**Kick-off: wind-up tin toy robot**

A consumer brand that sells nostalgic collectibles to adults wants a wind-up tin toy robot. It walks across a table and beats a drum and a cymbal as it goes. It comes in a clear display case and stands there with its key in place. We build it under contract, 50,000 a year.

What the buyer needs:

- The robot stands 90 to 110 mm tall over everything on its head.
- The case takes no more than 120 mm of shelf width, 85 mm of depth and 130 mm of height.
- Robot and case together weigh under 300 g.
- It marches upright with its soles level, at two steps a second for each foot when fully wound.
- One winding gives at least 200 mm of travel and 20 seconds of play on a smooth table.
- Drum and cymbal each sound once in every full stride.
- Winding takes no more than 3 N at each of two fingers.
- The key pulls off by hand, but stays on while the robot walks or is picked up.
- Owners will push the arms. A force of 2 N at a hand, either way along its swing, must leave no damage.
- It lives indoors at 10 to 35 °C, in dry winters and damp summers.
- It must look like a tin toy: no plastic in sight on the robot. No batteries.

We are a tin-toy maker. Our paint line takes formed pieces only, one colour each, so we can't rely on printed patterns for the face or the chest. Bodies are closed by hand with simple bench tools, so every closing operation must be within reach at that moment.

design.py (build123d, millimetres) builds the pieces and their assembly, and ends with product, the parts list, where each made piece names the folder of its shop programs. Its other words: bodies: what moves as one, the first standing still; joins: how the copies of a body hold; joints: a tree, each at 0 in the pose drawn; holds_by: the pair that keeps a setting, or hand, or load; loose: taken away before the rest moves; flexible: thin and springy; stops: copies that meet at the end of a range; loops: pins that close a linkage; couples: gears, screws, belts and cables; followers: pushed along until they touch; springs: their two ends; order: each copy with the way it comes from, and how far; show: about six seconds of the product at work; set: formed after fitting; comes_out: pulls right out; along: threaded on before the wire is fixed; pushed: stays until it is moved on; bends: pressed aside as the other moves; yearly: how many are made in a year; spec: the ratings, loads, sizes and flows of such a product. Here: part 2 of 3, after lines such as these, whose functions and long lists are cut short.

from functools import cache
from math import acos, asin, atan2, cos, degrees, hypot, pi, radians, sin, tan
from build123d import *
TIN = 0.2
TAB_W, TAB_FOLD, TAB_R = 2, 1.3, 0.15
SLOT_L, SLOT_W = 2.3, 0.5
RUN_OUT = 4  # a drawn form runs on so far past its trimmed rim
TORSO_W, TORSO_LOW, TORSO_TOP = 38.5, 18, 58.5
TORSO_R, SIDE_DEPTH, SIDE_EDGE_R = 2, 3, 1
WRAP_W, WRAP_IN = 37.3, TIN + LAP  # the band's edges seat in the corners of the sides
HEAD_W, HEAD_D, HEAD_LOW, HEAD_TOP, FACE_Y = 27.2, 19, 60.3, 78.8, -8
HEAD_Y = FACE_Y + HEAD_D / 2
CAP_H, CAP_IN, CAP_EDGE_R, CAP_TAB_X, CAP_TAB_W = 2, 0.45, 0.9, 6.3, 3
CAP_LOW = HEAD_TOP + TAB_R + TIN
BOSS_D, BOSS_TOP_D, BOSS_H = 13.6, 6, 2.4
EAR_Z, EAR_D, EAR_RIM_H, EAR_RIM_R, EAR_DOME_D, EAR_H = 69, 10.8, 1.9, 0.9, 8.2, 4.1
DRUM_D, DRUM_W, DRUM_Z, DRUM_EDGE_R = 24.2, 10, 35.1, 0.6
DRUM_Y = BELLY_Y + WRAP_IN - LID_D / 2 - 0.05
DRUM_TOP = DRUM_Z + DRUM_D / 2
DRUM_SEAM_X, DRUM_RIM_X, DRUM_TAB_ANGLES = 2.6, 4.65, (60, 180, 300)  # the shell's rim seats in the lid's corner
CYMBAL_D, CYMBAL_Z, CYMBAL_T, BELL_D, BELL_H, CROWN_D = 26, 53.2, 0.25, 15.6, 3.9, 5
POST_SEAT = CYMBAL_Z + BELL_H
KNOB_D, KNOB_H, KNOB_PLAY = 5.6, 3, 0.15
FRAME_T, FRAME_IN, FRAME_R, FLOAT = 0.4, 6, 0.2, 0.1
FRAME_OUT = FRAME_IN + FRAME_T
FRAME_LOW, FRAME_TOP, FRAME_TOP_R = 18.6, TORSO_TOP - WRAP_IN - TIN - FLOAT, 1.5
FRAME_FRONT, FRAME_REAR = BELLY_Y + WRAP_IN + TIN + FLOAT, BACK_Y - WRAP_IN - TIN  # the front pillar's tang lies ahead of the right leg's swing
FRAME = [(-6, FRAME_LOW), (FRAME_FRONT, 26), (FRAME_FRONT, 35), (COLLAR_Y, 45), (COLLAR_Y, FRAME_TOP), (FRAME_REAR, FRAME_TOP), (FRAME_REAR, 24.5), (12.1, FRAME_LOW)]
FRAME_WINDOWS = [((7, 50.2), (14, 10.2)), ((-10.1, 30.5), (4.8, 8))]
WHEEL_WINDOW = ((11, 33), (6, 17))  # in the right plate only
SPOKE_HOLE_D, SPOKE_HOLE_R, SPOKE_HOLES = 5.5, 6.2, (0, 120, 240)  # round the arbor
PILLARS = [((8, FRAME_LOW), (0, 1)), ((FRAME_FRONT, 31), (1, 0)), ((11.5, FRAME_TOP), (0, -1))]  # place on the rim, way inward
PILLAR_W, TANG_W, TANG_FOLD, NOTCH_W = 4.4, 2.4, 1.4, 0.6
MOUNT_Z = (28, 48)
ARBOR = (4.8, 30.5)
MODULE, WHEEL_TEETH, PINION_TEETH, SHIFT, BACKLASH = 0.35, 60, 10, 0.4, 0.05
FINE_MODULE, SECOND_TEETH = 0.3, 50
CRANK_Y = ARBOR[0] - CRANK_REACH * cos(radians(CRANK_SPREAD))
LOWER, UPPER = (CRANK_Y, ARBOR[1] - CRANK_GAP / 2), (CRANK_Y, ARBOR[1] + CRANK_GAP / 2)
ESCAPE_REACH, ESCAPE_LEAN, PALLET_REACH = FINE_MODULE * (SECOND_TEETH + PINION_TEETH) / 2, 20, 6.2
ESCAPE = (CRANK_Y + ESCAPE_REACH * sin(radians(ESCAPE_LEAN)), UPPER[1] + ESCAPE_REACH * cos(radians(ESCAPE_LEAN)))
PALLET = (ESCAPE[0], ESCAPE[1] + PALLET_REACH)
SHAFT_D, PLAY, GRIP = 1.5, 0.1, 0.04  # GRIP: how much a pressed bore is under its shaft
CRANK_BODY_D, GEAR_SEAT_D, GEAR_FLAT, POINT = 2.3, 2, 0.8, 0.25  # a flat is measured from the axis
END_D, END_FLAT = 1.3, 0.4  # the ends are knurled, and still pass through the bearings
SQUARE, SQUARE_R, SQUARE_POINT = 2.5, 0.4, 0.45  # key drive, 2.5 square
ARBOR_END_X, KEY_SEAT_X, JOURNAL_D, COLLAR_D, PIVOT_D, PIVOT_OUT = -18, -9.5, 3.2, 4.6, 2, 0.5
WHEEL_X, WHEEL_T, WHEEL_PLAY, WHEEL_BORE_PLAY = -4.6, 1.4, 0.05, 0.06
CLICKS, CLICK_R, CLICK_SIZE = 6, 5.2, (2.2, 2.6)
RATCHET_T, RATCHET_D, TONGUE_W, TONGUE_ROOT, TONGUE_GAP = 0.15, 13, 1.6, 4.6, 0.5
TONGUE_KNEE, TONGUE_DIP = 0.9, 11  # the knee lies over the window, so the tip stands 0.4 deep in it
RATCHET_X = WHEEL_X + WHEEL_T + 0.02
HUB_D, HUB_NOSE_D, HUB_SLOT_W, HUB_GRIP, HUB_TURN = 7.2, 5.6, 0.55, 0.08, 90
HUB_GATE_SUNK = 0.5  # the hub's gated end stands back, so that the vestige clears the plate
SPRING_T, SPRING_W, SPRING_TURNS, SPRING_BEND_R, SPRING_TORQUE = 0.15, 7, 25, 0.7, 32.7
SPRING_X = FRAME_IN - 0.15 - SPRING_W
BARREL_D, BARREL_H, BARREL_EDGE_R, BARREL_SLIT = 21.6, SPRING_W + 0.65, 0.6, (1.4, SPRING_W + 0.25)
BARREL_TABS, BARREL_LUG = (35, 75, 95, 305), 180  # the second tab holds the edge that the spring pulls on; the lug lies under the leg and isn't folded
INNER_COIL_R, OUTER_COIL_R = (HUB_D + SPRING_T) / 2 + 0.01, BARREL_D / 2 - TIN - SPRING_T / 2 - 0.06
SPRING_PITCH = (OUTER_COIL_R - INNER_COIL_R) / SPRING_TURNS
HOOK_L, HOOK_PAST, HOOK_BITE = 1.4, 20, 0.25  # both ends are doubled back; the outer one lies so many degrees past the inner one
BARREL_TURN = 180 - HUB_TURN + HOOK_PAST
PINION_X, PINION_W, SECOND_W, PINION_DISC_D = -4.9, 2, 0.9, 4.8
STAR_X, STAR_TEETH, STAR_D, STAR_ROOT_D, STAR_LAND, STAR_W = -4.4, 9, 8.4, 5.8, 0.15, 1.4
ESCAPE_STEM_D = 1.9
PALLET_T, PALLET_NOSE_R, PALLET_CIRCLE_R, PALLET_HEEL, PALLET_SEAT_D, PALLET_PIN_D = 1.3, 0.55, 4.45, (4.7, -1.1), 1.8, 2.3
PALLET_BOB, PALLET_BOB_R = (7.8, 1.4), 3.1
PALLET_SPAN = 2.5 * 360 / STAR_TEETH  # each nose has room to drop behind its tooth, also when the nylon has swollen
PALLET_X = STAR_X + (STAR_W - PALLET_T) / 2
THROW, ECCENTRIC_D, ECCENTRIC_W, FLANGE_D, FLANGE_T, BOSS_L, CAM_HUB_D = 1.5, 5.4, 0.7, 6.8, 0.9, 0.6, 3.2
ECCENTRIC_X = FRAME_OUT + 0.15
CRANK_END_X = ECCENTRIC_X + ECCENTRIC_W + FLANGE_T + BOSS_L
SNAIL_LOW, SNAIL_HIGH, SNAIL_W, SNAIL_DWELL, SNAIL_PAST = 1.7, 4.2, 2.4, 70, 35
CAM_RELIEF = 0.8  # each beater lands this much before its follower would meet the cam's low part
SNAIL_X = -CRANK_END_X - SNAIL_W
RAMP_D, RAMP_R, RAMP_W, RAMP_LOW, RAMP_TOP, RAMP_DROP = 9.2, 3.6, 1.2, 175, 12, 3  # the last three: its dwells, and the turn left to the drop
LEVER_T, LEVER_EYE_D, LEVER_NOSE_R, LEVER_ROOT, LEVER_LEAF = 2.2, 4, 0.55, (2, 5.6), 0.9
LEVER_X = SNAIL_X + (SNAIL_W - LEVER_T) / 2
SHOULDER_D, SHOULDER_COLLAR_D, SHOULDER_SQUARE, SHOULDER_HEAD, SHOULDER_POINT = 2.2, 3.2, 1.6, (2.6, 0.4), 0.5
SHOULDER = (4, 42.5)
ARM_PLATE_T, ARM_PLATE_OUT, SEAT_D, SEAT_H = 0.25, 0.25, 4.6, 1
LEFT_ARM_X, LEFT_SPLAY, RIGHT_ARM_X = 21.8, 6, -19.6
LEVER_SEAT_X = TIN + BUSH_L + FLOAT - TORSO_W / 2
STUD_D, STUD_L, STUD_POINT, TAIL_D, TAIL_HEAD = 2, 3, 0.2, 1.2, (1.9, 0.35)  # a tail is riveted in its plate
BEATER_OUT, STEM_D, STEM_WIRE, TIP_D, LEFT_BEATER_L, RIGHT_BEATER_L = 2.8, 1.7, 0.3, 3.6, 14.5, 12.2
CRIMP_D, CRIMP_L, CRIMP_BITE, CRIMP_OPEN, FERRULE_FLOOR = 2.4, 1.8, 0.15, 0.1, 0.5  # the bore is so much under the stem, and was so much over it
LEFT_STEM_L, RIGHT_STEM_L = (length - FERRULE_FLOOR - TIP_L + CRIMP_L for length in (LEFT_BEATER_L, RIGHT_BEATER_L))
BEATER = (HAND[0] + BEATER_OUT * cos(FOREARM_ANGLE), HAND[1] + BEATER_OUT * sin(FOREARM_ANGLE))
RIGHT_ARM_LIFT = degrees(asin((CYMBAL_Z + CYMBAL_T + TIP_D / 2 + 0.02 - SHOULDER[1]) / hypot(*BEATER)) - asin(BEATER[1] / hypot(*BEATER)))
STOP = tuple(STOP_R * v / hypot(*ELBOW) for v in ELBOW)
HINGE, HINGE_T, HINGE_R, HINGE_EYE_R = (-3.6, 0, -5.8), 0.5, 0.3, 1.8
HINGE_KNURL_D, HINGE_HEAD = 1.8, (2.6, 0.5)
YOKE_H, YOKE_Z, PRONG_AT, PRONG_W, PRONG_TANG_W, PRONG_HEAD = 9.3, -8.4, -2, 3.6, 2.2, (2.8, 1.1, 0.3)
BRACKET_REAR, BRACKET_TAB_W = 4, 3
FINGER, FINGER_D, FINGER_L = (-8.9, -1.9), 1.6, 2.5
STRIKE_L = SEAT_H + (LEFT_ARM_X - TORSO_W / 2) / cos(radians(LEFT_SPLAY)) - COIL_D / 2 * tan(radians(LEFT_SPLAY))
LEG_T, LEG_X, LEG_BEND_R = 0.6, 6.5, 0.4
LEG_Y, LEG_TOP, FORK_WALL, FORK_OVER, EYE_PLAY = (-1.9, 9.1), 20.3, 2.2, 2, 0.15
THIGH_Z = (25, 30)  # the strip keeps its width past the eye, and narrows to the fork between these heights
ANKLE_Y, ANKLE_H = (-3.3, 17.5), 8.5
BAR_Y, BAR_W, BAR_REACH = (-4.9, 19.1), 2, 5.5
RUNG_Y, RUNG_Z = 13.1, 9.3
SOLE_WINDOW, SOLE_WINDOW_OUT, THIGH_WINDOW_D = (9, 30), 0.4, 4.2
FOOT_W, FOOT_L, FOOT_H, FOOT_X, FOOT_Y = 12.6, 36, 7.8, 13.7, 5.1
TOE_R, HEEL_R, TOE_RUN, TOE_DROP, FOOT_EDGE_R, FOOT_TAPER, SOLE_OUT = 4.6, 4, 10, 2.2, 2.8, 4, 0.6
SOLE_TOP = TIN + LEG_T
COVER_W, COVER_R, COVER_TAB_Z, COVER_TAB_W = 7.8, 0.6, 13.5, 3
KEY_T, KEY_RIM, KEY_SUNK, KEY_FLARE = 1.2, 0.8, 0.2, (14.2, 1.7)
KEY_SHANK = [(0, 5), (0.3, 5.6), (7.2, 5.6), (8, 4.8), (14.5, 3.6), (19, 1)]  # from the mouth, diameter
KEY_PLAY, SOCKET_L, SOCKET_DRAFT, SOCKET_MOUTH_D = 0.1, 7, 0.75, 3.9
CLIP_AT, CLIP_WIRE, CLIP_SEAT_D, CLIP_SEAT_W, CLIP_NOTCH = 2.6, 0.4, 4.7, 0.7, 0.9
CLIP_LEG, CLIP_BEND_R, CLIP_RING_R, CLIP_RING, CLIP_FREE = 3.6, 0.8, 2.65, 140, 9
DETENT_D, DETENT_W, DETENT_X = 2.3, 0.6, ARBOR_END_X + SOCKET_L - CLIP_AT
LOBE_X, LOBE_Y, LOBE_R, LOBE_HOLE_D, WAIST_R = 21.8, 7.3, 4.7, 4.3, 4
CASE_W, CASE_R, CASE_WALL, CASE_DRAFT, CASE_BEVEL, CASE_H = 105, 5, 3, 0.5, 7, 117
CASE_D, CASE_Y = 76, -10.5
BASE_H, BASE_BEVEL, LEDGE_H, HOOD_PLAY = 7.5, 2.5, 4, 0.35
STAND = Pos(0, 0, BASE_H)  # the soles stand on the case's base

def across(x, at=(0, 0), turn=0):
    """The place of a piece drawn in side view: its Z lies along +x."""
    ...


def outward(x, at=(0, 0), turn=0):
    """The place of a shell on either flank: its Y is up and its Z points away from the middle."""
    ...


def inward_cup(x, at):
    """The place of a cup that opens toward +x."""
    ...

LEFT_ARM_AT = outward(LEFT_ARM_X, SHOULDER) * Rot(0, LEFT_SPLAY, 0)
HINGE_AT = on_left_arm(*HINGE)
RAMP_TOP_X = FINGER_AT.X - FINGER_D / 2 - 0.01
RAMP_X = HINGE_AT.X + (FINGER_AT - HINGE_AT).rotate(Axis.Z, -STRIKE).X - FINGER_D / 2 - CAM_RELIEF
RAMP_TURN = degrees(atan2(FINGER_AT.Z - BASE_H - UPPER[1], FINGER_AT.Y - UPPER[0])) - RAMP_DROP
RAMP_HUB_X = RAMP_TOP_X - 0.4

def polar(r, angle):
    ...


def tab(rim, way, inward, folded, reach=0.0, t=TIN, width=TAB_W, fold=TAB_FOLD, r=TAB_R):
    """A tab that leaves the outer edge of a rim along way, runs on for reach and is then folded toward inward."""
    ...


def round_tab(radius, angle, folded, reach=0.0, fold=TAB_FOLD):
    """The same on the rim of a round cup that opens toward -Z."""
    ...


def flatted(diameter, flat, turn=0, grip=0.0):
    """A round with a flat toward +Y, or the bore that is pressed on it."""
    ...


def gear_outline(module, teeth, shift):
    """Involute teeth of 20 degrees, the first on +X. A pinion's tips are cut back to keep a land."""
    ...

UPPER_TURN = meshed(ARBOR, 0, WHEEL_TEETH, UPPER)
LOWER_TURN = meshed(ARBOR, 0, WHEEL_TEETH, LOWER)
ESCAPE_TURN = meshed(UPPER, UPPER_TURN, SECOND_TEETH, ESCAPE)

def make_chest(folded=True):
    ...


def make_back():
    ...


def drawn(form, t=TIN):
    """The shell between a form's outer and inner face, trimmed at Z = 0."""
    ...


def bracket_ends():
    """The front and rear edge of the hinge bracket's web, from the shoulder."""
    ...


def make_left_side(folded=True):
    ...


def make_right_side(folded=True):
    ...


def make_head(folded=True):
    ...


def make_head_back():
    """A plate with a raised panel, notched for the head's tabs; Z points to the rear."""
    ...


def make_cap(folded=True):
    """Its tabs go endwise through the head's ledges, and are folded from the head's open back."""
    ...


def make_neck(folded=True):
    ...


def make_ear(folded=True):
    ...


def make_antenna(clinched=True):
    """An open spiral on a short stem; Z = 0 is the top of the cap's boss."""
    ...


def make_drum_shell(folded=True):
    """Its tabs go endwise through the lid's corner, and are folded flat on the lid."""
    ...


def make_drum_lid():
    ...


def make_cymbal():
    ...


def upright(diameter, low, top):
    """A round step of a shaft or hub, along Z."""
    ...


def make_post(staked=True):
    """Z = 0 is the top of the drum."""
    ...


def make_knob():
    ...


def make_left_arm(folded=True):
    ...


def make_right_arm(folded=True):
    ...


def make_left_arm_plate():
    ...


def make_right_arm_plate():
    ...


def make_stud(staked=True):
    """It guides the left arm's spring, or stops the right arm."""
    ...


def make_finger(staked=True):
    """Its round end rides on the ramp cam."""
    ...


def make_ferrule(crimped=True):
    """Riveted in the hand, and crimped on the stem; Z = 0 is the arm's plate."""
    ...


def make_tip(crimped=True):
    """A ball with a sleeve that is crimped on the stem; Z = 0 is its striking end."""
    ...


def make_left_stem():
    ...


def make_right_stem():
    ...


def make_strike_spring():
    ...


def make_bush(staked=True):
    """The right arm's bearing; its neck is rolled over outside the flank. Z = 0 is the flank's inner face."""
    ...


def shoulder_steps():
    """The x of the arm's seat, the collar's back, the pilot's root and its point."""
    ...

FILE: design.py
def make_shoulder_shaft(staked=True):
    """Z is x. The arm is riveted on a square, the lever sits on a knurled seat with a flat, and the pointed pilot runs in the clockwork's frame."""
    seat, collar, root, end = shoulder_steps()
    with BuildPart() as shaft:
        add(upright(SHAFT_D, root, end))
        chamfer(shaft.edges().group_by(Axis.Z)[-1], SHOULDER_POINT)
        add(upright(SHOULDER_COLLAR_D, seat, collar))
        add(upright(SHOULDER_D, collar, LEVER_SEAT_X))
        extrude(flatted(GEAR_SEAT_D, GEAR_FLAT).moved(Pos(0, 0, LEVER_SEAT_X)), root - LEVER_SEAT_X, dir=(0, 0, 1))
        with BuildSketch(Plane.XY.offset(seat)):
            RectangleRounded(SHOULDER_SQUARE, SHOULDER_SQUARE, 0.15)
        if staked:
            extrude(amount=-ARM_PLATE_T)
            add(upright(SHOULDER_HEAD[0], seat - ARM_PLATE_T - SHOULDER_HEAD[1], seat - ARM_PLATE_T))
        else:
            extrude(amount=-ARM_PLATE_T - pi / 4 * SHOULDER_HEAD[0] ** 2 * SHOULDER_HEAD[1] / SHOULDER_SQUARE ** 2)
    return shaft.part


def make_lever():
    """Its nose rides on the snail cam, and its hub keeps the shaft in the bush. The leaf gives when a hand presses the arm down onto its stop."""
    nose = Vector(UPPER[0] - SHOULDER[0], UPPER[1] + SNAIL_LOW + CAM_RELIEF + LEVER_NOSE_R - SHOULDER[1])
    with BuildPart() as lever:
        with BuildSketch():
            add(hull((((0.3, 0), 1.2), (LEVER_ROOT, 0.8))))
            add(hull(((LEVER_ROOT, LEVER_LEAF / 2), (nose, LEVER_LEAF / 2 - 0.05))))
            with Locations(nose):
                Circle(LEVER_NOSE_R)
        extrude(amount=LEVER_T)
        add(upright(LEVER_EYE_D, LEVER_SEAT_X - LEVER_X, LEVER_T))
        extrude(flatted(GEAR_SEAT_D, GEAR_FLAT, -RIGHT_ARM_LIFT, GRIP), LEVER_X - LEVER_SEAT_X, both=True, mode=Mode.SUBTRACT)
    return lever.part


def hull(discs):
    """Two discs and the tapered web between them."""
    (first, r1), (second, r2) = [(Vector(c), r) for c, r in discs]
    way = second - first
    line, spread = degrees(atan2(way.Y, way.X)), degrees(acos((r1 - r2) / way.length))
    with BuildSketch() as web:
        Polygon(*[c + Vector(*polar(r, line + s * spread)) for c, r, s in ((first, r1, -1), (second, r2, -1), (second, r2, 1), (first, r1, 1))], align=None)
        for centre, radius in ((first, r1), (second, r2)):
            with Locations(centre):
                Circle(radius)
    return web.sketch


def make_yoke(staked=True):
    """A channel behind the left flank. Its ears take the hinge pin and run on as two prongs, which are staked in the arm's plate."""
    bend, front, rear = HINGE_R + HINGE_T, HINGE[0] - HINGE_EYE_R, PRONG_AT + PRONG_W / 2
    tail = 0 if staked else PRONG_HEAD[0] * PRONG_HEAD[1] * PRONG_HEAD[2] / (PRONG_TANG_W * HINGE_T)
    with BuildPart() as yoke:
        with BuildSketch(Plane.XY.offset(YOKE_Z)):
            with Locations((front, 0)):
                Rectangle(rear - front, YOKE_H - 2 * bend, align=(Align.MIN, Align.CENTER))
            add(hull(((FINGER, HINGE_EYE_R), ((HINGE[0], FINGER[1]), HINGE_EYE_R))))
            with Locations(FINGER):
                Circle((TAIL_D + 0.05) / 2, mode=Mode.SUBTRACT)
        extrude(amount=HINGE_T)
        for side, bore in ((-1, SHAFT_D + PLAY / 2), (1, HINGE_KNURL_D - GRIP)):
            add(tab(((front + rear) / 2, side * (YOKE_H / 2 - bend), YOKE_Z), (0, side, 0), (0, 0, 1), True, 0, HINGE_T, rear - front, 0.5, HINGE_R))
            with BuildSketch(Plane.XZ.offset(-side * (YOKE_H - HINGE_T) / 2)) as ear:
                with Locations((front, YOKE_Z + bend)):
                    Rectangle(rear - front, HINGE[2] + HINGE_EYE_R - YOKE_Z - bend, align=Align.MIN)
                fillet(ear.vertices().group_by(Axis.X)[0].sort_by(Axis.Y)[-1], 1)
                with Locations((PRONG_AT, 0)):
                    Rectangle(PRONG_W, -HINGE[2], align=(Align.CENTER, Align.MAX))
                    Rectangle(PRONG_TANG_W, ARM_PLATE_T + tail, align=(Align.CENTER, Align.MIN))
                with Locations((HINGE[0], HINGE[2])):
                    Circle(bore / 2, mode=Mode.SUBTRACT)
            extrude(amount=HINGE_T / 2, both=True)
            if staked:
                with Locations((PRONG_AT, side * (YOKE_H - HINGE_T) / 2, ARM_PLATE_T)):
                    Box(*PRONG_HEAD, align=(Align.CENTER, Align.CENTER, Align.MIN))
    return yoke.part


def make_hinge_bracket(folded=True):
    """Tabbed to the inside of the left flank, which is Z = 0; its two lugs stand between the yoke's ears."""
    bend, half, (front, rear) = HINGE_R + HINGE_T, YOKE_H / 2 - HINGE_T - PLAY, bracket_ends()
    eye = (front + HINGE_EYE_R, HINGE_AT.X + TIN - TORSO_W / 2)
    with BuildPart() as bracket:
        with BuildSketch() as web:
            with Locations((front, 0)):
                Rectangle(rear - front, 2 * (half - bend), align=(Align.MIN, Align.CENTER))
            chamfer(web.vertices().group_by(Axis.X)[-1], 1)
        extrude(amount=-HINGE_T)
        for side, end in ((-1, front), (1, rear)):
            add(tab((eye[0], side * (half - bend), 0), (0, side, 0), (0, 0, -1), True, 0, HINGE_T, 2 * HINGE_EYE_R, -eye[1] - bend, HINGE_R))
            with BuildSketch(Plane.XZ.offset(-side * (half - HINGE_T / 2))):
                with Locations(eye):
                    Circle(HINGE_EYE_R)
            extrude(amount=HINGE_T / 2, both=True)
            add(tab((end, 0, -HINGE_T), (side, 0, 0), (0, 0, 1), True, 0, HINGE_T, BRACKET_TAB_W, 0.1, HINGE_R))
            add(tab((end + side * bend, 0, HINGE_R + 0.1), (0, 0, 1), (-side, 0, 0), folded, 0, HINGE_T, BRACKET_TAB_W, 1, HINGE_R))
        with BuildSketch(Plane.XZ):
            with Locations(eye):
                Circle((SHAFT_D + PLAY) / 2)
        extrude(amount=half, both=True, mode=Mode.SUBTRACT)
    return bracket.part


def make_hinge_pin():
    """Its knurled neck is pressed in the yoke's upper ear; Z = 0 is the underside of its head."""
    with BuildPart() as pin:
        add(upright(SHAFT_D, -YOKE_H - 2 * PIVOT_OUT, 0))
        chamfer(pin.edges().group_by(Axis.Z)[0], 2 * POINT)
        add(upright(HINGE_KNURL_D, -HINGE_T, 0))
        add(upright(HINGE_HEAD[0], 0, HINGE_HEAD[1]))
    return pin.part


# ---------------------------------------------------------------- legs

def foot_outline(inset):
    with BuildSketch() as outline:
        Rectangle(FOOT_W - 2 * inset, FOOT_L - 2 * inset)
        fillet(outline.vertices().group_by(Axis.Y)[0], TOE_R - inset)
        fillet(outline.vertices().group_by(Axis.Y)[-1], HEEL_R - inset)
    return outline.sketch


def foot_form(inset):
    toe_r = (TOE_RUN ** 2 + TOE_DROP ** 2) / (2 * TOE_DROP)
    with BuildPart() as form:
        extrude(foot_outline(inset), FOOT_H + 1, taper=FOOT_TAPER)
        with BuildSketch(Plane.YZ):
            with Locations((TOE_RUN - FOOT_L / 2, FOOT_H - toe_r)):
                Circle(toe_r - inset)
                Rectangle(FOOT_L, 2 * (toe_r - inset), align=(Align.MIN, Align.CENTER))
        extrude(amount=FOOT_W, both=True, mode=Mode.INTERSECT)
        walls = [face for face in form.faces() if abs(face.normal_at().Z) < 0.3]
        fillet([wall.edges().sort_by(Axis.Z)[-1] for wall in walls], FOOT_EDGE_R - inset)
        extrude(foot_outline(inset), -RUN_OUT)
    return form.part


def make_foot(folded=True):
    with BuildPart() as foot:
        add(drawn(foot_form))
        for end in (-1, 1):
            add(tab((0, end * FOOT_L / 2, 0), (0, 0, -1), (0, -end, 0), folded, LEG_T - TAB_R, width=COVER_TAB_W, fold=2))
    return foot.part


@cache
def make_left_leg():
    """Sole, balance bars and leg strip in one pressing. Y = 0 is under the lower eccentric."""
    bend, eye_d = LEG_BEND_R + LEG_T, ECCENTRIC_D + EYE_PLAY
    fork, top = eye_d / 2 + FORK_WALL, UPPER[1] + FORK_OVER
    with BuildPart() as leg:
        with BuildSketch(Plane.XY.offset(TIN)):
            with Locations((FOOT_X, FOOT_Y)):
                add(foot_outline(-SOLE_OUT))
                with GridLocations(0, FOOT_L + 2 - 2 * (TIN + 0.1), 1, 2):
                    Rectangle(COVER_TAB_W + 0.3, 2, mode=Mode.SUBTRACT)
            with Locations(*[((FOOT_X - 2 - BAR_REACH) / 2, y) for y in BAR_Y]):
                SlotOverall(FOOT_X - 2 + BAR_REACH, BAR_W)
            with Locations((FOOT_X + SOLE_WINDOW_OUT, FOOT_Y)):
                RectangleRounded(*SOLE_WINDOW, 3, mode=Mode.SUBTRACT)
            with Locations((LEG_X + bend, sum(ANKLE_Y) / 2)):
                Rectangle(2, ANKLE_Y[1] - ANKLE_Y[0] + 2 * NOTCH_W, align=(Align.MAX, Align.CENTER), mode=Mode.SUBTRACT)
        extrude(amount=LEG_T)
        add(tab((LEG_X + bend, sum(ANKLE_Y) / 2, TIN), (-1, 0, 0), (0, 0, 1), True, t=LEG_T, width=ANKLE_Y[1] - ANKLE_Y[0], fold=1, r=LEG_BEND_R))
        with BuildSketch(Plane.YZ.offset(LEG_X)) as strip:
            with Locations((ANKLE_Y[0], TIN + bend)):
                Rectangle(ANKLE_Y[1] - ANKLE_Y[0], ANKLE_H - TIN - bend, align=Align.MIN)
            fillet(strip.vertices().group_by(Axis.Y)[-1], 1)
            Polygon((LEG_Y[0], ANKLE_H), (LEG_Y[1], ANKLE_H), (LEG_Y[1], THIGH_Z[0]), (fork, THIGH_Z[1]), (fork, top), (-fork, top), (-fork, LEG_TOP), (LEG_Y[0], LEG_TOP), align=None)
            fillet(strip.vertices().group_by(Axis.Y)[-1], 0.6)
            fillet(strip.vertices().sort_by_distance((-fork, LEG_TOP))[0], 2)
            with Locations(*[(y, COVER_TAB_Z) for y in LEG_Y]):
                Rectangle(2 * (TIN + 0.1), COVER_TAB_W + 0.1, mode=Mode.SUBTRACT)
            # the eye carries the leg, the fork keeps it upright
            with Locations((0, LOWER[1])):
                Circle(eye_d / 2, mode=Mode.SUBTRACT)
            with Locations((0, UPPER[1] + eye_d / 2 - 0.5)):
                SlotOverall(2 * eye_d, eye_d, rotation=90, mode=Mode.SUBTRACT)
            with Locations((0, ARBOR[1])):
                Circle(THIGH_WINDOW_D / 2, mode=Mode.SUBTRACT)
        extrude(amount=LEG_T)
        add(tab((LEG_X + LEG_T, RUNG_Y, ANKLE_H), (0, 0, 1), (-1, 0, 0), True, RUNG_Z - LEG_BEND_R - ANKLE_H, LEG_T, BAR_W, 1, LEG_BEND_R))
        with BuildSketch(Plane.XY.offset(RUNG_Z)):
            with Locations(((LEG_X - LEG_BEND_R - BAR_REACH) / 2, RUNG_Y)):
                SlotOverall(LEG_X - LEG_BEND_R + BAR_REACH, BAR_W)
        extrude(amount=LEG_T)
    return leg.part


def make_right_leg():
    with BuildPart() as leg:
        add(make_left_leg())
        mirror(about=Plane.YZ, mode=Mode.REPLACE)
    return leg.part


def make_leg_cover(folded=True):
    """A channel that stands on the foot; X = 0 is the leg strip's outer face."""
    half, low = (LEG_Y[1] - LEG_Y[0]) / 2, SOLE_TOP + FOOT_H
    with BuildPart() as cover:
        with BuildSketch(Plane.XY.offset(low)):
            with BuildLine():
                FilletPolyline((0, -half), (COVER_W, -half), (COVER_W, half), (0, half), radius=COVER_R)
                offset(amount=TIN, side=Side.LEFT, kind=Kind.INTERSECTION)
            make_face()
        extrude(amount=LEG_TOP - 0.1 - low)
        for end in (-1, 1):
            add(tab((0, end * half, COVER_TAB_Z), (-1, 0, 0), (0, -end, 0), folded, LEG_T - TAB_R, width=COVER_TAB_W))
    return cover.part


# ---------------------------------------------------------------- key

@cache
def bow_outline(inset):
    """Two pierced lobes that flare from the shank."""
    lobe, radius = Vector(LOBE_X, LOBE_Y), LOBE_R - inset
    waist = Vector(LOBE_X + ((LOBE_R + WAIST_R) ** 2 - LOBE_Y ** 2) ** 0.5, 0)
    outer, inner, root = lobe + (waist - lobe).normalized() * radius, lobe + Vector(*polar(radius, 195)), Vector(KEY_FLARE[0] + 4 * inset, KEY_FLARE[1])
    with BuildSketch() as bow:
        with BuildLine():
            ThreePointArc(outer, lobe + Vector(0, radius), inner)
            TangentArc(waist - Vector(WAIST_R + inset, 0), outer, tangent=(0, 1))
            TangentArc(inner, root, tangent=polar(1, 285))
            Line(root, (root.X, 0))
            mirror(about=Plane.XZ)
        make_face()
        with Locations((LOBE_X, LOBE_Y), (LOBE_X, -LOBE_Y)):
            Circle(LOBE_HOLE_D / 2 + inset, mode=Mode.SUBTRACT)
    return bow.sketch


def key_socket(beyond=0.0):
    """The square that fits the arbor, opening toward its mouth."""
    with BuildPart() as socket:
        with BuildSketch(Plane.YZ.offset(SOCKET_L)):
            RectangleRounded(SQUARE + KEY_PLAY, SQUARE + KEY_PLAY, SQUARE_R)
        extrude(amount=-SOCKET_L - beyond, taper=-SOCKET_DRAFT)
        # a funnel leads the arbor in
        with BuildSketch():
            Polygon((SOCKET_MOUTH_D / 2, 0), (0, SOCKET_MOUTH_D / 2), (-beyond - 1, SOCKET_MOUTH_D / 2), (-beyond - 1, 0), align=None)
        revolve(axis=Axis.X)
    return socket.part


def make_key():
    """A rimmed bow on a round shank; X runs outward along the arbor from the socket's mouth."""
    with BuildPart() as key:
        extrude(bow_outline(0), KEY_T / 2, both=True)
        for side in (-1, 1):
            extrude(bow_outline(KEY_RIM).moved(Pos(0, 0, side * KEY_T / 2)), KEY_SUNK, dir=(0, 0, -side), mode=Mode.SUBTRACT)
        with BuildSketch():
            Polygon((0, 0), (KEY_SHANK[-1][0], 0), *[(x, d / 2) for x, d in KEY_SHANK[::-1]], align=None)
        revolve(axis=Axis.X)
        add(key_socket(), mode=Mode.SUBTRACT)
        # the clip's seat, and the notch that its leg lies in
        with BuildSketch():
            with Locations((CLIP_AT, CLIP_SEAT_D / 2)):
                add(vee_groove(CLIP_SEAT_W, 1))
        revolve(axis=Axis.X, mode=Mode.SUBTRACT)
        with BuildSketch(Plane.XZ):
            with Locations((CLIP_AT, CLIP_NOTCH)):
                add(vee_groove(CLIP_SEAT_W + 0.1, 2))
        extrude(amount=CLIP_SEAT_D, both=True, mode=Mode.SUBTRACT)
    return key.part


def vee_groove(floor, depth):
    """A groove's section, open toward +Y, with flanks at 8 degrees."""
    mouth = floor / 2 + depth * tan(radians(8))
    with BuildSketch() as groove:
        Polygon((-floor / 2, 0), (floor / 2, 0), (mouth, depth), (-mouth, depth), align=None)
    return groove.sketch


def clip_path():
    """The tip of the clip's straight leg, which runs along +X, and the angle of the knee that follows it."""
    level, centre = (DETENT_D + CLIP_WIRE) / 2, CLIP_RING_R - (CLIP_SEAT_D + CLIP_WIRE) / 2
    knee = acos((level - CLIP_BEND_R - centre) / (CLIP_RING_R - CLIP_BEND_R))
    return ((CLIP_RING_R - CLIP_BEND_R) * sin(knee) - CLIP_LEG, level), degrees(knee)


def make_key_clip():
    """A straight leg and an open ring; Z is the key's axis."""
    start, knee = clip_path()
    with BuildPart() as clip:
        with BuildLine() as path:
            leg = PolarLine(start, CLIP_LEG, 0)
            bend = JernArc(leg @ 1, leg % 1, CLIP_BEND_R, -knee)
            JernArc(bend @ 1, bend % 1, CLIP_RING_R, -CLIP_RING)
        with BuildSketch(Plane(start, z_dir=(1, 0, 0))):
            Circle(CLIP_WIRE / 2)
        sweep(path=path.line)
    return clip.part


# ---------------------------------------------------------------- clockwork

@cache
def frame_outline():
    with BuildSketch() as outline:
        Polygon(*FRAME[::-1], align=None)
        fillet(outline.vertices().sort_by(Axis.Y)[:-2], 1)
        fillet(outline.vertices().group_by(Axis.Y)[-1], FRAME_TOP_R)
        with Locations(LOWER, UPPER, ESCAPE, PALLET):
            Circle((SHAFT_D + PLAY) / 2, mode=Mode.SUBTRACT)
        for at, size in FRAME_WINDOWS:
            with Locations(at):
                RectangleRounded(*size, 1.5, mode=Mode.SUBTRACT)
        with Locations(*[Vector(*ARBOR) + Vector(*polar(SPOKE_HOLE_R, angle)) for angle in SPOKE_HOLES]):
            Circle(SPOKE_HOLE_D / 2, mode=Mode.SUBTRACT)
    return outline.sketch


def rim_notch(at, inward, width, depth):
    with BuildSketch() as notch:
        with Locations(Location(Plane(at, x_dir=inward, z_dir=(0, 0, 1)))):
            Rectangle(2 * depth, width)
    return notch.sketch


def make_right_plate(folded=True):
    """Z = 0 is its outer face."""
    with BuildPart() as plate:
        with BuildSketch():
            add(frame_outline())
            with Locations(ARBOR):
                Circle((JOURNAL_D + PLAY) / 2, mode=Mode.SUBTRACT)
            with Locations(SHOULDER):
                Circle((SHAFT_D + 2 * PLAY) / 2, mode=Mode.SUBTRACT)
            with Locations(WHEEL_WINDOW[0]):
                RectangleRounded(*WHEEL_WINDOW[1], 1.5, mode=Mode.SUBTRACT)
            for at, inward in PILLARS:
                add(rim_notch(at, inward, TANG_W + 0.05, FRAME_T + 0.15), mode=Mode.SUBTRACT)
        extrude(amount=FRAME_T)
        for z in MOUNT_Z:
            add(tab((FRAME_REAR, z, 0), (1, 0, 0), (0, 0, 1), folded, TIN - FRAME_R, FRAME_T, TANG_W, TANG_FOLD, FRAME_R))
    return plate.part


def make_left_plate(folded=True):
    """Z = 0 is its inner face. Three pillars reach across to the right plate, and it is the lid of the mainspring's barrel."""
    bend, span = FRAME_R + FRAME_T, 2 * FRAME_IN
    with BuildPart() as plate:
        with BuildSketch():
            add(frame_outline())
            with Locations(ARBOR):
                Circle((PIVOT_D + PLAY) / 2, mode=Mode.SUBTRACT)
                with Locations(*[Rot(0, 0, angle) * Pos(BARREL_D / 2 - TAB_R, 0) for angle in (*BARREL_TABS, BARREL_LUG)]):
                    Rectangle(SLOT_W, TAB_W + 0.1, mode=Mode.SUBTRACT)
            for at, inward in PILLARS:
                add(rim_notch(at, inward, PILLAR_W + 2 * NOTCH_W, bend + 0.3), mode=Mode.SUBTRACT)
        extrude(amount=FRAME_T)
        for at, inward in PILLARS:
            at, inward = Vector(*at), Vector(*inward)
            add(tab(at + inward * (bend + 0.3) + Vector(0, 0, FRAME_T), -inward, (0, 0, -1), True, 0.3, FRAME_T, PILLAR_W, span - FRAME_R, FRAME_R))
            add(tab(at - Vector(0, 0, span), (0, 0, -1), inward, folded, FRAME_T - FRAME_R, FRAME_T, TANG_W, TANG_FOLD, FRAME_R))
        for z in MOUNT_Z:
            add(tab((FRAME_REAR, z, FRAME_T), (1, 0, 0), (0, 0, -1), folded, TIN - FRAME_R, FRAME_T, TANG_W, TANG_FOLD, FRAME_R))
    return plate.part


def barrel_form(inset):
    with BuildPart() as form:
        add(upright(BARREL_D - 2 * inset, -RUN_OUT, BARREL_H - inset))
        fillet(form.edges().group_by(Axis.Z)[-1], BARREL_EDGE_R - inset)
    return form.part


def make_barrel(folded=True):
    """A cup that holds the mainspring, and whose floor keeps it off the gears; it is tabbed to the left plate. The slit for the outer hook lies toward +X."""
    with BuildPart() as barrel:
        with Locations(Rot(0, 0, -BARREL_TURN)):
            add(drawn(barrel_form))
            for angle in BARREL_TABS:
                add(round_tab(BARREL_D / 2, 180 - angle, folded, FRAME_T - TAB_R))
            add(round_tab(BARREL_D / 2, 180 - BARREL_LUG, False, fold=0))
        with Locations((0, 0, BARREL_H)):
            Hole(HUB_NOSE_D / 2 + 2 * PLAY)
        with Locations((BARREL_D / 2, HOOK_BITE, 0)):
            Box(2, *BARREL_SLIT, align=(Align.CENTER, Align.MIN, Align.MIN), mode=Mode.SUBTRACT)
    return barrel.part


def make_arbor():
    """Z is x: pointed key square with the clip's groove, journal, collar, wheel seat, square for ratchet and hub, pivot."""
    point = (JOURNAL_D - SQUARE) / 2 + SQUARE_POINT
    with BuildPart() as arbor:
        add(upright(JOURNAL_D, ARBOR_END_X, FRAME_IN - FLOAT))
        chamfer(arbor.edges().group_by(Axis.Z)[0], point)
        with BuildSketch(Plane.XY.offset(ARBOR_END_X)):
            RectangleRounded(SQUARE, SQUARE, SQUARE_R)
        extrude(amount=FRAME_IN - ARBOR_END_X, mode=Mode.INTERSECT)
        with BuildSketch(Plane.XZ):
            with Locations((DETENT_D / 2, DETENT_X)):
                Rectangle(1, DETENT_W, align=(Align.MIN, Align.CENTER))
        revolve(axis=Axis.Z, mode=Mode.SUBTRACT)
        add(upright(JOURNAL_D, KEY_SEAT_X, RATCHET_X))
        add(upright(COLLAR_D, FLOAT - FRAME_IN, WHEEL_X - WHEEL_PLAY))
        add(upright(PIVOT_D, 0, FRAME_OUT + PIVOT_OUT))
        chamfer(arbor.edges().group_by(Axis.Z)[-1], 0.3)
    return arbor.part


def make_main_wheel():
    with BuildPart() as wheel:
        with BuildSketch():
            add(gear_outline(MODULE, WHEEL_TEETH, -SHIFT))
            Circle((JOURNAL_D + WHEEL_BORE_PLAY) / 2, mode=Mode.SUBTRACT)
            with PolarLocations(CLICK_R, CLICKS):
                RectangleRounded(*CLICK_SIZE, 0.25, mode=Mode.SUBTRACT)
        extrude(amount=WHEEL_T)
    return wheel.part


def make_ratchet():
    """Two tongues dip toward -Z into the wheel's windows: they push it when the arbor runs back and slip when it is wound."""
    inner, tip = CLICK_R - TONGUE_W / 2, CLICK_SIZE[1] / 2 - 0.03
    back, hollow = Vector(TONGUE_KNEE, RATCHET_T), Vector(TONGUE_KNEE + RATCHET_T * tan(radians(TONGUE_DIP / 2)), 0)
    end = Vector(-tip, RATCHET_T - (TONGUE_KNEE + tip) * tan(radians(TONGUE_DIP)))
    with BuildPart() as ratchet:
        with BuildSketch():
            RectangleRounded(2 * (inner - TONGUE_GAP), RATCHET_D, 1)
            for turn in (0, 180):
                with Locations(Rot(0, 0, turn) * Pos(0, RATCHET_D / 2)):
                    RectangleRounded(CLICK_R + TONGUE_W / 2, RATCHET_D / 2 - TONGUE_ROOT, 0.2, align=(Align.MIN, Align.MAX))
            RectangleRounded(SQUARE + 0.05, SQUARE + 0.05, 0.2, mode=Mode.SUBTRACT)
        extrude(amount=RATCHET_T)
        for turn in (0, 180):
            with BuildSketch(Plane(Rot(0, 0, turn) * Location(Plane.YZ.offset(inner)))) as tongue:
                Polygon((TONGUE_ROOT + 0.5, 0), (TONGUE_ROOT + 0.5, RATCHET_T), back, end, end + Vector(*polar(RATCHET_T, TONGUE_DIP - 90)), hollow, align=None)
                for knee, radius in ((back, 7 * RATCHET_T), (hollow, 6 * RATCHET_T)):
                    fillet(tongue.vertices().sort_by_distance(knee)[0], radius)
            extrude(amount=TONGUE_W)
    return ratchet.part


def make_hub():
    """Its nose holds the ratchet to the wheel, and the mainspring's inner hook lies round a finger in its flank. Z = 0 is its shoulder."""
    length, finger = FRAME_IN - FLOAT - HUB_GATE_SUNK - SPRING_X + 0.05, SPRING_BEND_R - SPRING_T / 2 - 0.01
    with BuildPart() as hub:
        with BuildSketch():
            Circle(HUB_NOSE_D / 2)
        extrude(amount=RATCHET_X + RATCHET_T - SPRING_X + 0.05, taper=1)
        with BuildSketch():
            Circle(HUB_D / 2)
            with BuildSketch(mode=Mode.SUBTRACT):
                with BuildLine(mode=Mode.PRIVATE) as hook:
                    turn = CenterArc((HUB_D / 2 - finger, 0), finger + HUB_SLOT_W / 2, 0, 180)
                    PolarLine(turn @ 1, HOOK_L, -90)
                SlotArc(hook.wire(), HUB_SLOT_W)
        extrude(amount=length, taper=0.5)
        with BuildSketch():
            RectangleRounded(SQUARE - HUB_GRIP, SQUARE - HUB_GRIP, SQUARE_R - HUB_GRIP / 2)
        extrude(amount=length, both=True, mode=Mode.SUBTRACT)
    return hub.part


def pointed_wire(low, top, diameter=SHAFT_D):
    with BuildPart() as shaft:
        add(upright(diameter, low, top))
        chamfer(shaft.edges().filter_by(GeomType.CIRCLE), POINT)
    return shaft.part


def crankshaft(low, top):
    """Z is x. Its shoulders run between the plates; the gear passes over a journal to its seat, and the eccentrics stop against the journals."""
    with BuildPart() as shaft:
        add(pointed_wire(low, top, END_D))
        split(bisect_by=Plane.XZ.offset(-END_FLAT))
        add(upright(SHAFT_D, -ECCENTRIC_X, ECCENTRIC_X))
        extrude(flatted(GEAR_SEAT_D, GEAR_FLAT).moved(Pos(0, 0, FLOAT - FRAME_IN)), FRAME_IN, dir=(0, 0, 1))
        add(upright(CRANK_BODY_D, PINION_X + PINION_W, FRAME_IN - FLOAT))
    return shaft.part


def make_lower_shaft():
    return crankshaft(-CRANK_END_X - POINT, CRANK_END_X + POINT)


def make_upper_shaft():
    return crankshaft(SNAIL_X - POINT, RAMP_HUB_X + POINT)


def crank_gear(disc, turn):
    """A pinion on a disc. Its teeth stand to its flat so that both cranks mesh in step."""
    with BuildPart() as gear:
        extrude(gear_outline(MODULE, PINION_TEETH, SHIFT).moved(Rot(0, 0, turn)), PINION_W, dir=(0, 0, 1))
        extrude(disc.moved(Rot(0, 0, turn)), SECOND_W, dir=(0, 0, -1))
        extrude(flatted(GEAR_SEAT_D, GEAR_FLAT, grip=GRIP), PINION_W, both=True, mode=Mode.SUBTRACT)
    return gear.part


def make_pinion():
    return crank_gear(Circle(PINION_DISC_D / 2), LOWER_TURN)


def make_second_wheel():
    return crank_gear(gear_outline(FINE_MODULE, SECOND_TEETH, -SHIFT), UPPER_TURN)


def make_escape_wheel():
    """Star wheel, pinion and pivots in one; Z is x."""
    land, pitch = degrees(STAR_LAND / STAR_D), 360 / STAR_TEETH
    with BuildPart() as wheel:
        add(pointed_wire(-FRAME_OUT - PIVOT_OUT, FRAME_OUT + PIVOT_OUT))
        with BuildSketch(Plane.XY.offset(STAR_X)):
            corners = ((STAR_D, -land), (STAR_D, land), (STAR_ROOT_D, pitch / 2))
            Polygon(*[polar(d / 2, k * pitch + a) for k in range(STAR_TEETH) for d, a in corners], align=None, rotation=90 - ESCAPE_TURN)
        extrude(amount=STAR_W)
        extrude(gear_outline(FINE_MODULE, PINION_TEETH, SHIFT).moved(Pos(0, 0, STAR_X)), STAR_X - PINION_X + SECOND_W, dir=(0, 0, -1))
        add(upright(ESCAPE_STEM_D, FLOAT - FRAME_IN, FRAME_IN - FLOAT))
    return wheel.part


def make_pallet():
    """An anchor that spans two and a half teeth; the bob on its tail sets the pace at two steps a second for each foot."""
    nose, heel = Vector(*polar(PALLET_CIRCLE_R, 90 - PALLET_SPAN / 2)) - Vector(0, PALLET_REACH), Vector(*PALLET_HEEL)
    with BuildPart() as pallet:
        with BuildSketch():
            add(hull(((heel, 1), (nose, PALLET_NOSE_R))))
            add(hull(((heel, 1), ((2.4, 1.6), 2))))
            mirror(about=Plane.YZ)
            with Locations((0, -1.5)):
                Rectangle(2 * heel.X - 2, 3.1, align=(Align.CENTER, Align.MIN))
                Rectangle(4.8, 5.1, align=(Align.CENTER, Align.MIN))
            add(hull(((PALLET_BOB, PALLET_BOB_R), ((3, 1.2), 2.2))))
            Circle((PALLET_SEAT_D - GRIP) / 2, mode=Mode.SUBTRACT)
        extrude(amount=PALLET_T)
    return pallet.part

def make_pallet_pin():
    with BuildPart() as pin:
        add(pointed_wire(-FRAME_OUT - PIVOT_OUT, FRAME_OUT + PIVOT_OUT))
        add(upright(PALLET_SEAT_D, FLOAT - FRAME_IN, 0))
        add(upright(PALLET_PIN_D, PALLET_X + PALLET_T, FRAME_IN - FLOAT))
    return pin.part


def make_eccentric():
    """Its throw points along X; the flange keeps the leg on."""
    with BuildPart() as eccentric:
        with Locations((THROW, 0)):
            add(upright(ECCENTRIC_D, 0, ECCENTRIC_W))
            add(upright(FLANGE_D, ECCENTRIC_W, ECCENTRIC_W + FLANGE_T))
        add(upright(CAM_HUB_D, ECCENTRIC_W, CRANK_END_X - ECCENTRIC_X))
        extrude(flatted(END_D, END_FLAT, grip=GRIP), CRANK_END_X - ECCENTRIC_X, dir=(0, 0, 1), mode=Mode.SUBTRACT)
    return eccentric.part


def make_snail():
    """It lifts the right arm once a turn and lets it drop; the step lies on X."""
    rise = 360 - SNAIL_DWELL
    with BuildPart() as snail:
        with BuildSketch():
            with BuildLine():
                dwell = CenterArc((0, 0), SNAIL_LOW, 0, -SNAIL_DWELL)
                ramp = Spline([polar(SNAIL_LOW + (SNAIL_HIGH - SNAIL_LOW) * k / 12, -SNAIL_DWELL - rise * k / 12) for k in range(13)])
                Line(ramp @ 1, dwell @ 0)
            make_face()
            add(flatted(END_D, END_FLAT, -90 - SNAIL_PAST, GRIP), mode=Mode.SUBTRACT)
        extrude(amount=SNAIL_W)
    return snail.part


def make_ramp():
    """It draws the left arm out once a turn and lets it fly; the step lies on X, and Z = 0 is the low face."""
    rise, base, lead_in = RAMP_TOP_X - RAMP_X, RAMP_X - CRANK_END_X, 10
    pitch, depth = rise * 360 / (360 - RAMP_LOW - RAMP_TOP), rise + base
    start = Rot(0, 0, lead_in - RAMP_LOW) * Pos(0, 0, -pitch * lead_in / 360)
    with BuildPart() as cam:
        with BuildLine() as track:
            Helix(pitch, pitch * (360 - RAMP_LOW + lead_in) / 360, RAMP_R, lefthand=True)
        with BuildSketch(Plane.XZ) as wall:
            with Locations((RAMP_R, 0)):
                Trapezoid(RAMP_W + 2 * depth * tan(radians(1)), depth, 89, align=(Align.CENTER, Align.MAX))
        add(sweep(wall.sketch, track.line, is_frenet=True, mode=Mode.PRIVATE).moved(start))
        split(bisect_by=Plane.XY.offset(rise), keep=Keep.BOTTOM)
        split(bisect_by=Plane.XY.offset(-base / 2))
        add(upright(RAMP_D, -base, 0))
        add(upright(CAM_HUB_D, 0, RAMP_HUB_X - RAMP_X))
        extrude(flatted(END_D, END_FLAT, -RAMP_TURN, GRIP), rise, both=True, mode=Mode.SUBTRACT)
    return cam.part


def mainspring_path():
    """The strip's middle line from its inner end, where it heads along +Y: the start, then (angle, radius) of each bend, clockwise if negative, or (0, length) of a straight."""
    start = (INNER_COIL_R - 2 * SPRING_BEND_R, -HOOK_L)
    coils = [(-180, INNER_COIL_R + k * SPRING_PITCH / 2) for k in range(2 * SPRING_TURNS)]
    return start, [(0, HOOK_L), (-180, SPRING_BEND_R), *coils, (-HOOK_PAST, OUTER_COIL_R), (180, SPRING_BEND_R), (0, HOOK_L)]


def make_mainspring():
    """Its annealed ends are doubled back round the hub's finger and round the edge of the barrel's slit."""
    at, runs = mainspring_path()
    heading = Vector(0, 1)
    with BuildPart() as spring:
        with BuildSketch():
            with BuildLine():
                for angle, size in runs:
                    last = JernArc(at, heading, size, angle) if angle else PolarLine(at, size, direction=heading)
                    at, heading = last @ 1, last % 1
                offset(amount=SPRING_T / 2)
            make_face()
        extrude(amount=SPRING_W)
    return spring.part


# ---------------------------------------------------------------- display case

def case_block(inset, low, top, draft=CASE_DRAFT):
    with BuildPart() as block:
        with BuildSketch(Plane.XY.offset(low)):
            RectangleRounded(CASE_W - 2 * inset, CASE_D - 2 * inset, max(CASE_R - inset, 1) + 1)
        extrude(amount=top - low, taper=draft)
    return block.part


def hood_form(inset):
    """The hood's outer or inner face, bevelled round the top; Z = 0 is its rim."""
    top, bevel = CASE_H - LEDGE_H - inset, CASE_BEVEL - inset * (2 - 2 ** 0.5)
    narrow = inset + (top - bevel) * tan(radians(CASE_DRAFT))
    with BuildPart() as form:
        add(case_block(inset, 0, top - bevel))
        for step, z in ((narrow, top - bevel), (narrow + bevel, top)):
            with BuildSketch(Plane.XY.offset(z)):
                RectangleRounded(CASE_W - 2 * step, CASE_D - 2 * step, CASE_R + 1 - narrow)
        loft(ruled=True)
    return form.part


def make_hood():
    with BuildPart() as hood:
        add(hood_form(0))
        add(hood_form(CASE_WALL), mode=Mode.SUBTRACT)
    return hood.part


def base_room():
    with BuildPart() as room:
        add(case_block(2 * CASE_WALL - 0.5, 0, BASE_H - CASE_WALL, 2))
        fillet(room.edges().group_by(Axis.Z)[-1], 1)
    return room.part


def make_base():
    """A bevelled plinth, hollow underneath, whose step locates the hood."""
    with BuildPart() as base:
        add(case_block(0, 0, LEDGE_H, 0))
        chamfer(base.edges().group_by(Axis.Z)[0], BASE_BEVEL)
        add(case_block(CASE_WALL + HOOD_PLAY, LEDGE_H, BASE_H, 2))
        fillet(base.edges().group_by(Axis.Z)[-1], 1)
        add(base_room(), mode=Mode.SUBTRACT)
    return base.part


if __name__ == "__main__":
    left_leg_at, right_leg_at = STAND * Pos(0, CRANK_Y + THROW, 0), STAND * Pos(0, CRANK_Y - THROW, 0)
    right_arm_at = outward(RIGHT_ARM_X, SHOULDER, RIGHT_ARM_LIFT)
    left_hand_at, right_hand_at = LEFT_ARM_AT * Pos(*BEATER), right_arm_at * Pos(-BEATER[0], BEATER[1])
    key_at = STAND * Location(Plane((ARBOR_END_X + SOCKET_L, *ARBOR), x_dir=(-1, 0, 0), z_dir=(0, 1, 0)))
    ear, foot, cover, eccentric, stud, ferrule, tip = make_ear(), make_foot(), make_leg_cover(), make_eccentric(), make_stud(), make_ferrule(), make_tip()
    cover_at = Pos(LEG_X + LEG_T, sum(LEG_Y) / 2, 0)
    assembly = Compound(children=[
        STAND * make_chest(),  # Chest-1
        STAND * make_back(),  # Back-1
        outward(TORSO_W / 2 - SIDE_DEPTH) * make_left_side(),  # Left side-1
        outward(SIDE_DEPTH - TORSO_W / 2) * make_right_side(),  # Right side-1
        STAND * Pos(0, HEAD_Y, TORSO_TOP - WRAP_IN) * make_neck(),  # Neck-1
        STAND * Location(Plane.XZ.offset(-FACE_Y - HEAD_D + TIN)) * make_head(),  # Head-1
        STAND * Location(Plane((0, FACE_Y + HEAD_D - TIN, 0), x_dir=(-1, 0, 0), z_dir=(0, 1, 0))) * make_head_back(),  # Head back-1
        STAND * Pos(0, HEAD_Y, CAP_LOW) * make_cap(),  # Cap-1
        *[outward(side * HEAD_W / 2, (HEAD_Y, EAR_Z)) * ear for side in (1, -1)],  # Ear
        STAND * Pos(0, HEAD_Y, CAP_LOW + CAP_H + BOSS_H) * make_antenna(),  # Antenna-1
        inward_cup(DRUM_RIM_X, (DRUM_Y, DRUM_Z)) * make_drum_shell(),  # Drum shell-1
        across(DRUM_SEAM_X, (DRUM_Y, DRUM_Z)) * make_drum_lid(),  # Drum lid-1
        STAND * Pos(0, DRUM_Y, DRUM_TOP) * make_post(),  # Post-1
        STAND * Pos(0, DRUM_Y, CYMBAL_Z) * make_cymbal(),  # Cymbal-1
        STAND * Pos(0, DRUM_Y, POST_SEAT + CYMBAL_T + KNOB_PLAY) * make_knob(),  # Knob-1
        across(FRAME_IN) * make_left_plate(),  # Left plate-1
        across(-FRAME_OUT) * make_right_plate(),  # Right plate-1
        across(0, ARBOR) * make_arbor(),  # Arbor-1
        across(WHEEL_X, ARBOR) * make_main_wheel(),  # Main wheel-1
        across(RATCHET_X, ARBOR) * make_ratchet(),  # Ratchet-1
        across(SPRING_X - 0.05, ARBOR, HUB_TURN) * make_hub(),  # Hub-1
        across(SPRING_X, ARBOR, HUB_TURN) * make_mainspring(),  # Mainspring-1
        inward_cup(FRAME_IN, ARBOR) * Rot(0, 0, BARREL_TURN) * make_barrel(),  # Barrel-1
        key_at * make_key(),  # Key-1
        key_at * Location(Plane.YZ.offset(CLIP_AT)) * make_key_clip(),  # Key clip-1
        across(0, LOWER) * make_lower_shaft(),  # Lower shaft-1
        across(PINION_X, LOWER) * make_pinion(),  # Pinion-1
        across(0, UPPER) * make_upper_shaft(),  # Upper shaft-1
        across(PINION_X, UPPER) * make_second_wheel(),  # Second wheel-1
        *[outward(side * ECCENTRIC_X, at) * eccentric for at in (LOWER, UPPER) for side in (1, -1)],  # Eccentric
        across(SNAIL_X, UPPER, 90 + SNAIL_PAST) * make_snail(),  # Snail cam-1
        across(RAMP_X, UPPER, RAMP_TURN) * make_ramp(),  # Ramp cam-1
        across(0, ESCAPE, ESCAPE_TURN) * make_escape_wheel(),  # Escape wheel-1
        across(0, PALLET) * make_pallet_pin(),  # Pallet pin-1
        across(PALLET_X, PALLET) * make_pallet(),  # Pallet-1
        left_leg_at * make_left_leg(),  # Left leg-1
        right_leg_at * make_right_leg(),  # Right leg-1
        *[at * Pos(x, FOOT_Y, SOLE_TOP) * foot for at, x in ((left_leg_at, FOOT_X), (right_leg_at, -FOOT_X))],  # Foot
        left_leg_at * cover_at * cover,  # Leg cover-1
        right_leg_at * Pos(-LEG_X - LEG_T, sum(LEG_Y) / 2, 0) * Rot(0, 0, 180) * cover,  # Leg cover-2
        outward(TORSO_W / 2 - TIN, SHOULDER) * make_hinge_bracket(),  # Hinge bracket-1
        LEFT_ARM_AT * make_yoke(),  # Yoke-1
        Pos(HINGE_AT) * Pos(0, 0, YOKE_H / 2) * make_hinge_pin(),  # Hinge pin-1
        LEFT_ARM_AT * Pos(*FINGER, YOKE_Z) * make_finger(),  # Finger-1
        LEFT_ARM_AT * Pos(0, 0, SEAT_H - STRIKE_L) * make_strike_spring(),  # Strike spring-1
        LEFT_ARM_AT * make_left_arm_plate(),  # Left arm plate-1
        LEFT_ARM_AT * Pos(0, 0, ARM_PLATE_T) * make_left_arm(),  # Left arm-1
        outward(TIN - TORSO_W / 2, SHOULDER) * make_bush(),  # Bush-1
        across(0, SHOULDER, -RIGHT_ARM_LIFT) * make_shoulder_shaft(),  # Shoulder shaft-1
        across(LEVER_X, SHOULDER) * make_lever(),  # Lever-1
        right_arm_at * make_right_arm_plate(),  # Right arm plate-1
        right_arm_at * Pos(0, 0, ARM_PLATE_T) * make_right_arm(),  # Right arm-1
        *[at * stud for at in (LEFT_ARM_AT * Pos(0, 0, SEAT_H), right_arm_at * Pos(-STOP[0], STOP[1]))],  # Stud
        *[at * ferrule for at in (left_hand_at, right_hand_at)],  # Ferrule
        left_hand_at * Pos(0, 0, -FERRULE_FLOOR - LEFT_STEM_L) * make_left_stem(),  # Left stem-1
        right_hand_at * Pos(0, 0, -FERRULE_FLOOR - RIGHT_STEM_L) * make_right_stem(),  # Right stem-1
        *[at * Pos(0, 0, -length) * tip for at, length in ((left_hand_at, LEFT_BEATER_L), (right_hand_at, RIGHT_BEATER_L))],  # Tip
        Pos(0, CASE_Y, 0) * make_base(),  # Case base-1
        Pos(0, CASE_Y, LEDGE_H) * make_hood(),  # Case hood-1
    ])

OLIVE, RED, BRIGHT = "#a8981c paint", "#d01418 paint", "nickel"
PIECES = {
    ("steel DC01", OLIVE): ["Chest", "Back", "Left side", "Right side", "Head", "Head back", "Left arm", "Right arm", "Left arm plate", "Right arm plate", "Leg cover"],
    ("steel DC01", RED): ["Neck", "Cap", "Ear", "Drum shell", "Drum lid", "Foot"],
    ("steel DC01", BRIGHT): ["Cymbal", "Left leg", "Right leg"],
    ("zinc", BRIGHT): ["Key"],
    ("steel DC01", "zinc steel"): ["Left plate", "Right plate", "Barrel", "Pallet", "Yoke", "Hinge bracket"],
    ("cold-heading steel C10C", BRIGHT): ["Antenna", "Post", "Knob", "Stud", "Ferrule", "Tip"],
    ("cold-heading steel C10C", "zinc steel"): ["Arbor", "Lower shaft", "Upper shaft", "Pallet pin", "Hinge pin", "Finger", "Shoulder shaft"],
    ("brass C260", "brass"): ["Bush"],
    ("spring steel", "blackened steel"): ["Mainspring", "Ratchet", "Key clip"],
    ("stainless steel 304", "stainless steel"): ["Strike spring", "Left stem", "Right stem"],
    ("acrylic", "clear"): ["Case base", "Case hood"],
    ("PA6", "white plastic"): ["Hub", "Pinion", "Second wheel", "Escape wheel", "Lever"],
    ("acetal (POM)", "white plastic"): ["Main wheel", "Eccentric", "Snail cam", "Ramp cam"],
}
SET = {"Chest", "Left side", "Right side", "Head", "Cap", "Neck", "Ear", "Drum shell", "Post", "Foot", "Leg cover", "Left arm", "Right arm",
       "Left plate", "Right plate", "Barrel", "Shoulder shaft", "Bush", "Yoke", "Hinge bracket", "Finger", "Stud", "Ferrule", "Tip", "Antenna"}
SPRINGY = {"Mainspring", "Ratchet", "Key clip"}
X = [1, 0, 0]
ROBOT_GRAMS, CASE_GRAMS = 64, 190


def on_axis(at, x=0):
    return [x, at[0], at[1] + BASE_H]


def put(*copies, way=None, travel=30):
    return {"put": list(copies), "from": list(way), "travel": travel} if way else {"put": list(copies)}


LEFT, RIGHT, FRONT, REAR, ABOVE, BELOW = (1, 0, 0), (-1, 0, 0), (0, -1, 0), (0, 1, 0), (0, 0, 1), (0, 0, -1)
ARM_OUT, ARM_IN = polar(1, LEFT_SPLAY) + (0,), polar(-1, LEFT_SPLAY) + (0,)  # square to the left arm's plate
product = {
    "name": "Clockwork drummer robot",
    "yearly": 50000,
    "pieces": {name: {"folder": name.lower().replace(" ", "_"), "material": material, "finish": finish, **({"set": True} if name in SET else {}), **({"flexible": True} if name in SPRINGY else {})}
               for (material, finish), names in PIECES.items() for name in names},
    "bodies": {
        "base": ["Case base-1"],
        "hood": ["Case hood-1"],
        "torso": [f"{name}-1" for name in ("Chest", "Back", "Left side", "Right side", "Neck", "Head", "Head back", "Cap", "Ear", "Antenna", "Drum shell", "Drum lid",
                                           "Post", "Cymbal", "Knob", "Left plate", "Right plate", "Mainspring", "Barrel",
                                           "Strike spring", "Hinge bracket", "Bush")] + ["Ear-2"],
        "main wheel": ["Main wheel-1"],
        "arbor": ["Arbor-1", "Ratchet-1", "Hub-1"],
        "key": ["Key-1", "Key clip-1"],
        "lower crank": ["Lower shaft-1", "Pinion-1", "Eccentric-1", "Eccentric-2"],
        "upper crank": ["Upper shaft-1", "Second wheel-1", "Eccentric-3", "Eccentric-4", "Snail cam-1", "Ramp cam-1"],
        "escape wheel": ["Escape wheel-1"],
        "pallet": ["Pallet-1", "Pallet pin-1"],
        "left leg": ["Left leg-1", "Foot-1", "Leg cover-1"],
        "right leg": ["Right leg-1", "Foot-2", "Leg cover-2"],
        "left arm": ["Yoke-1", "Hinge pin-1", "Finger-1", "Left arm plate-1", "Left arm-1", "Stud-1", "Ferrule-1", "Left stem-1", "Tip-1"],
        "right arm": ["Shoulder shaft-1", "Lever-1", "Right arm plate-1", "Right arm-1", "Stud-2", "Ferrule-2", "Right stem-1", "Tip-2"],
    },
    "joins": [
        *[[a, b, "stake"] for a, b in (
            ("Left plate-1", "Right plate-1"), ("Left plate-1", "Back-1"), ("Right plate-1", "Back-1"),
            ("Left side-1", "Chest-1"), ("Left side-1", "Back-1"), ("Right side-1", "Chest-1"), ("Right side-1", "Back-1"),
            ("Neck-1", "Chest-1"), ("Neck-1", "Head-1"), ("Head-1", "Cap-1"), ("Head-1", "Head back-1"), ("Ear-1", "Head-1"), ("Ear-2", "Head-1"),
            ("Chest-1", "Drum shell-1"), ("Drum shell-1", "Drum lid-1"), ("Post-1", "Drum shell-1"), ("Antenna-1", "Cap-1"), ("Barrel-1", "Left plate-1"),
            ("Foot-1", "Left leg-1"), ("Foot-2", "Right leg-1"), ("Leg cover-1", "Left leg-1"), ("Leg cover-2", "Right leg-1"),
            ("Hinge bracket-1", "Left side-1"), ("Bush-1", "Right side-1"), ("Finger-1", "Yoke-1"),
            ("Stud-1", "Left arm plate-1"), ("Stud-2", "Right arm plate-1"), ("Ferrule-1", "Left arm plate-1"), ("Ferrule-2", "Right arm plate-1"),
            ("Yoke-1", "Left arm plate-1"), ("Shoulder shaft-1", "Right arm plate-1"), ("Left arm-1", "Left arm plate-1"), ("Right arm-1", "Right arm plate-1"))],
        *[[a, b, "press"] for a, b in (
            ("Post-1", "Knob-1"), ("Arbor-1", "Hub-1"), ("Pallet pin-1", "Pallet-1"), ("Shoulder shaft-1", "Lever-1"), ("Hinge pin-1", "Yoke-1"),
            ("Lower shaft-1", "Pinion-1"), ("Lower shaft-1", "Eccentric-1"), ("Lower shaft-1", "Eccentric-2"),
            ("Upper shaft-1", "Second wheel-1"), ("Upper shaft-1", "Eccentric-3"), ("Upper shaft-1", "Eccentric-4"), ("Upper shaft-1", "Snail cam-1"), ("Upper shaft-1", "Ramp cam-1"))],
        *[[a, b, "crimp"] for a, b in (("Ferrule-1", "Left stem-1"), ("Ferrule-2", "Right stem-1"), ("Tip-1", "Left stem-1"), ("Tip-2", "Right stem-1"))],
        ["Key clip-1", "Key-1", "snap"],
    ],
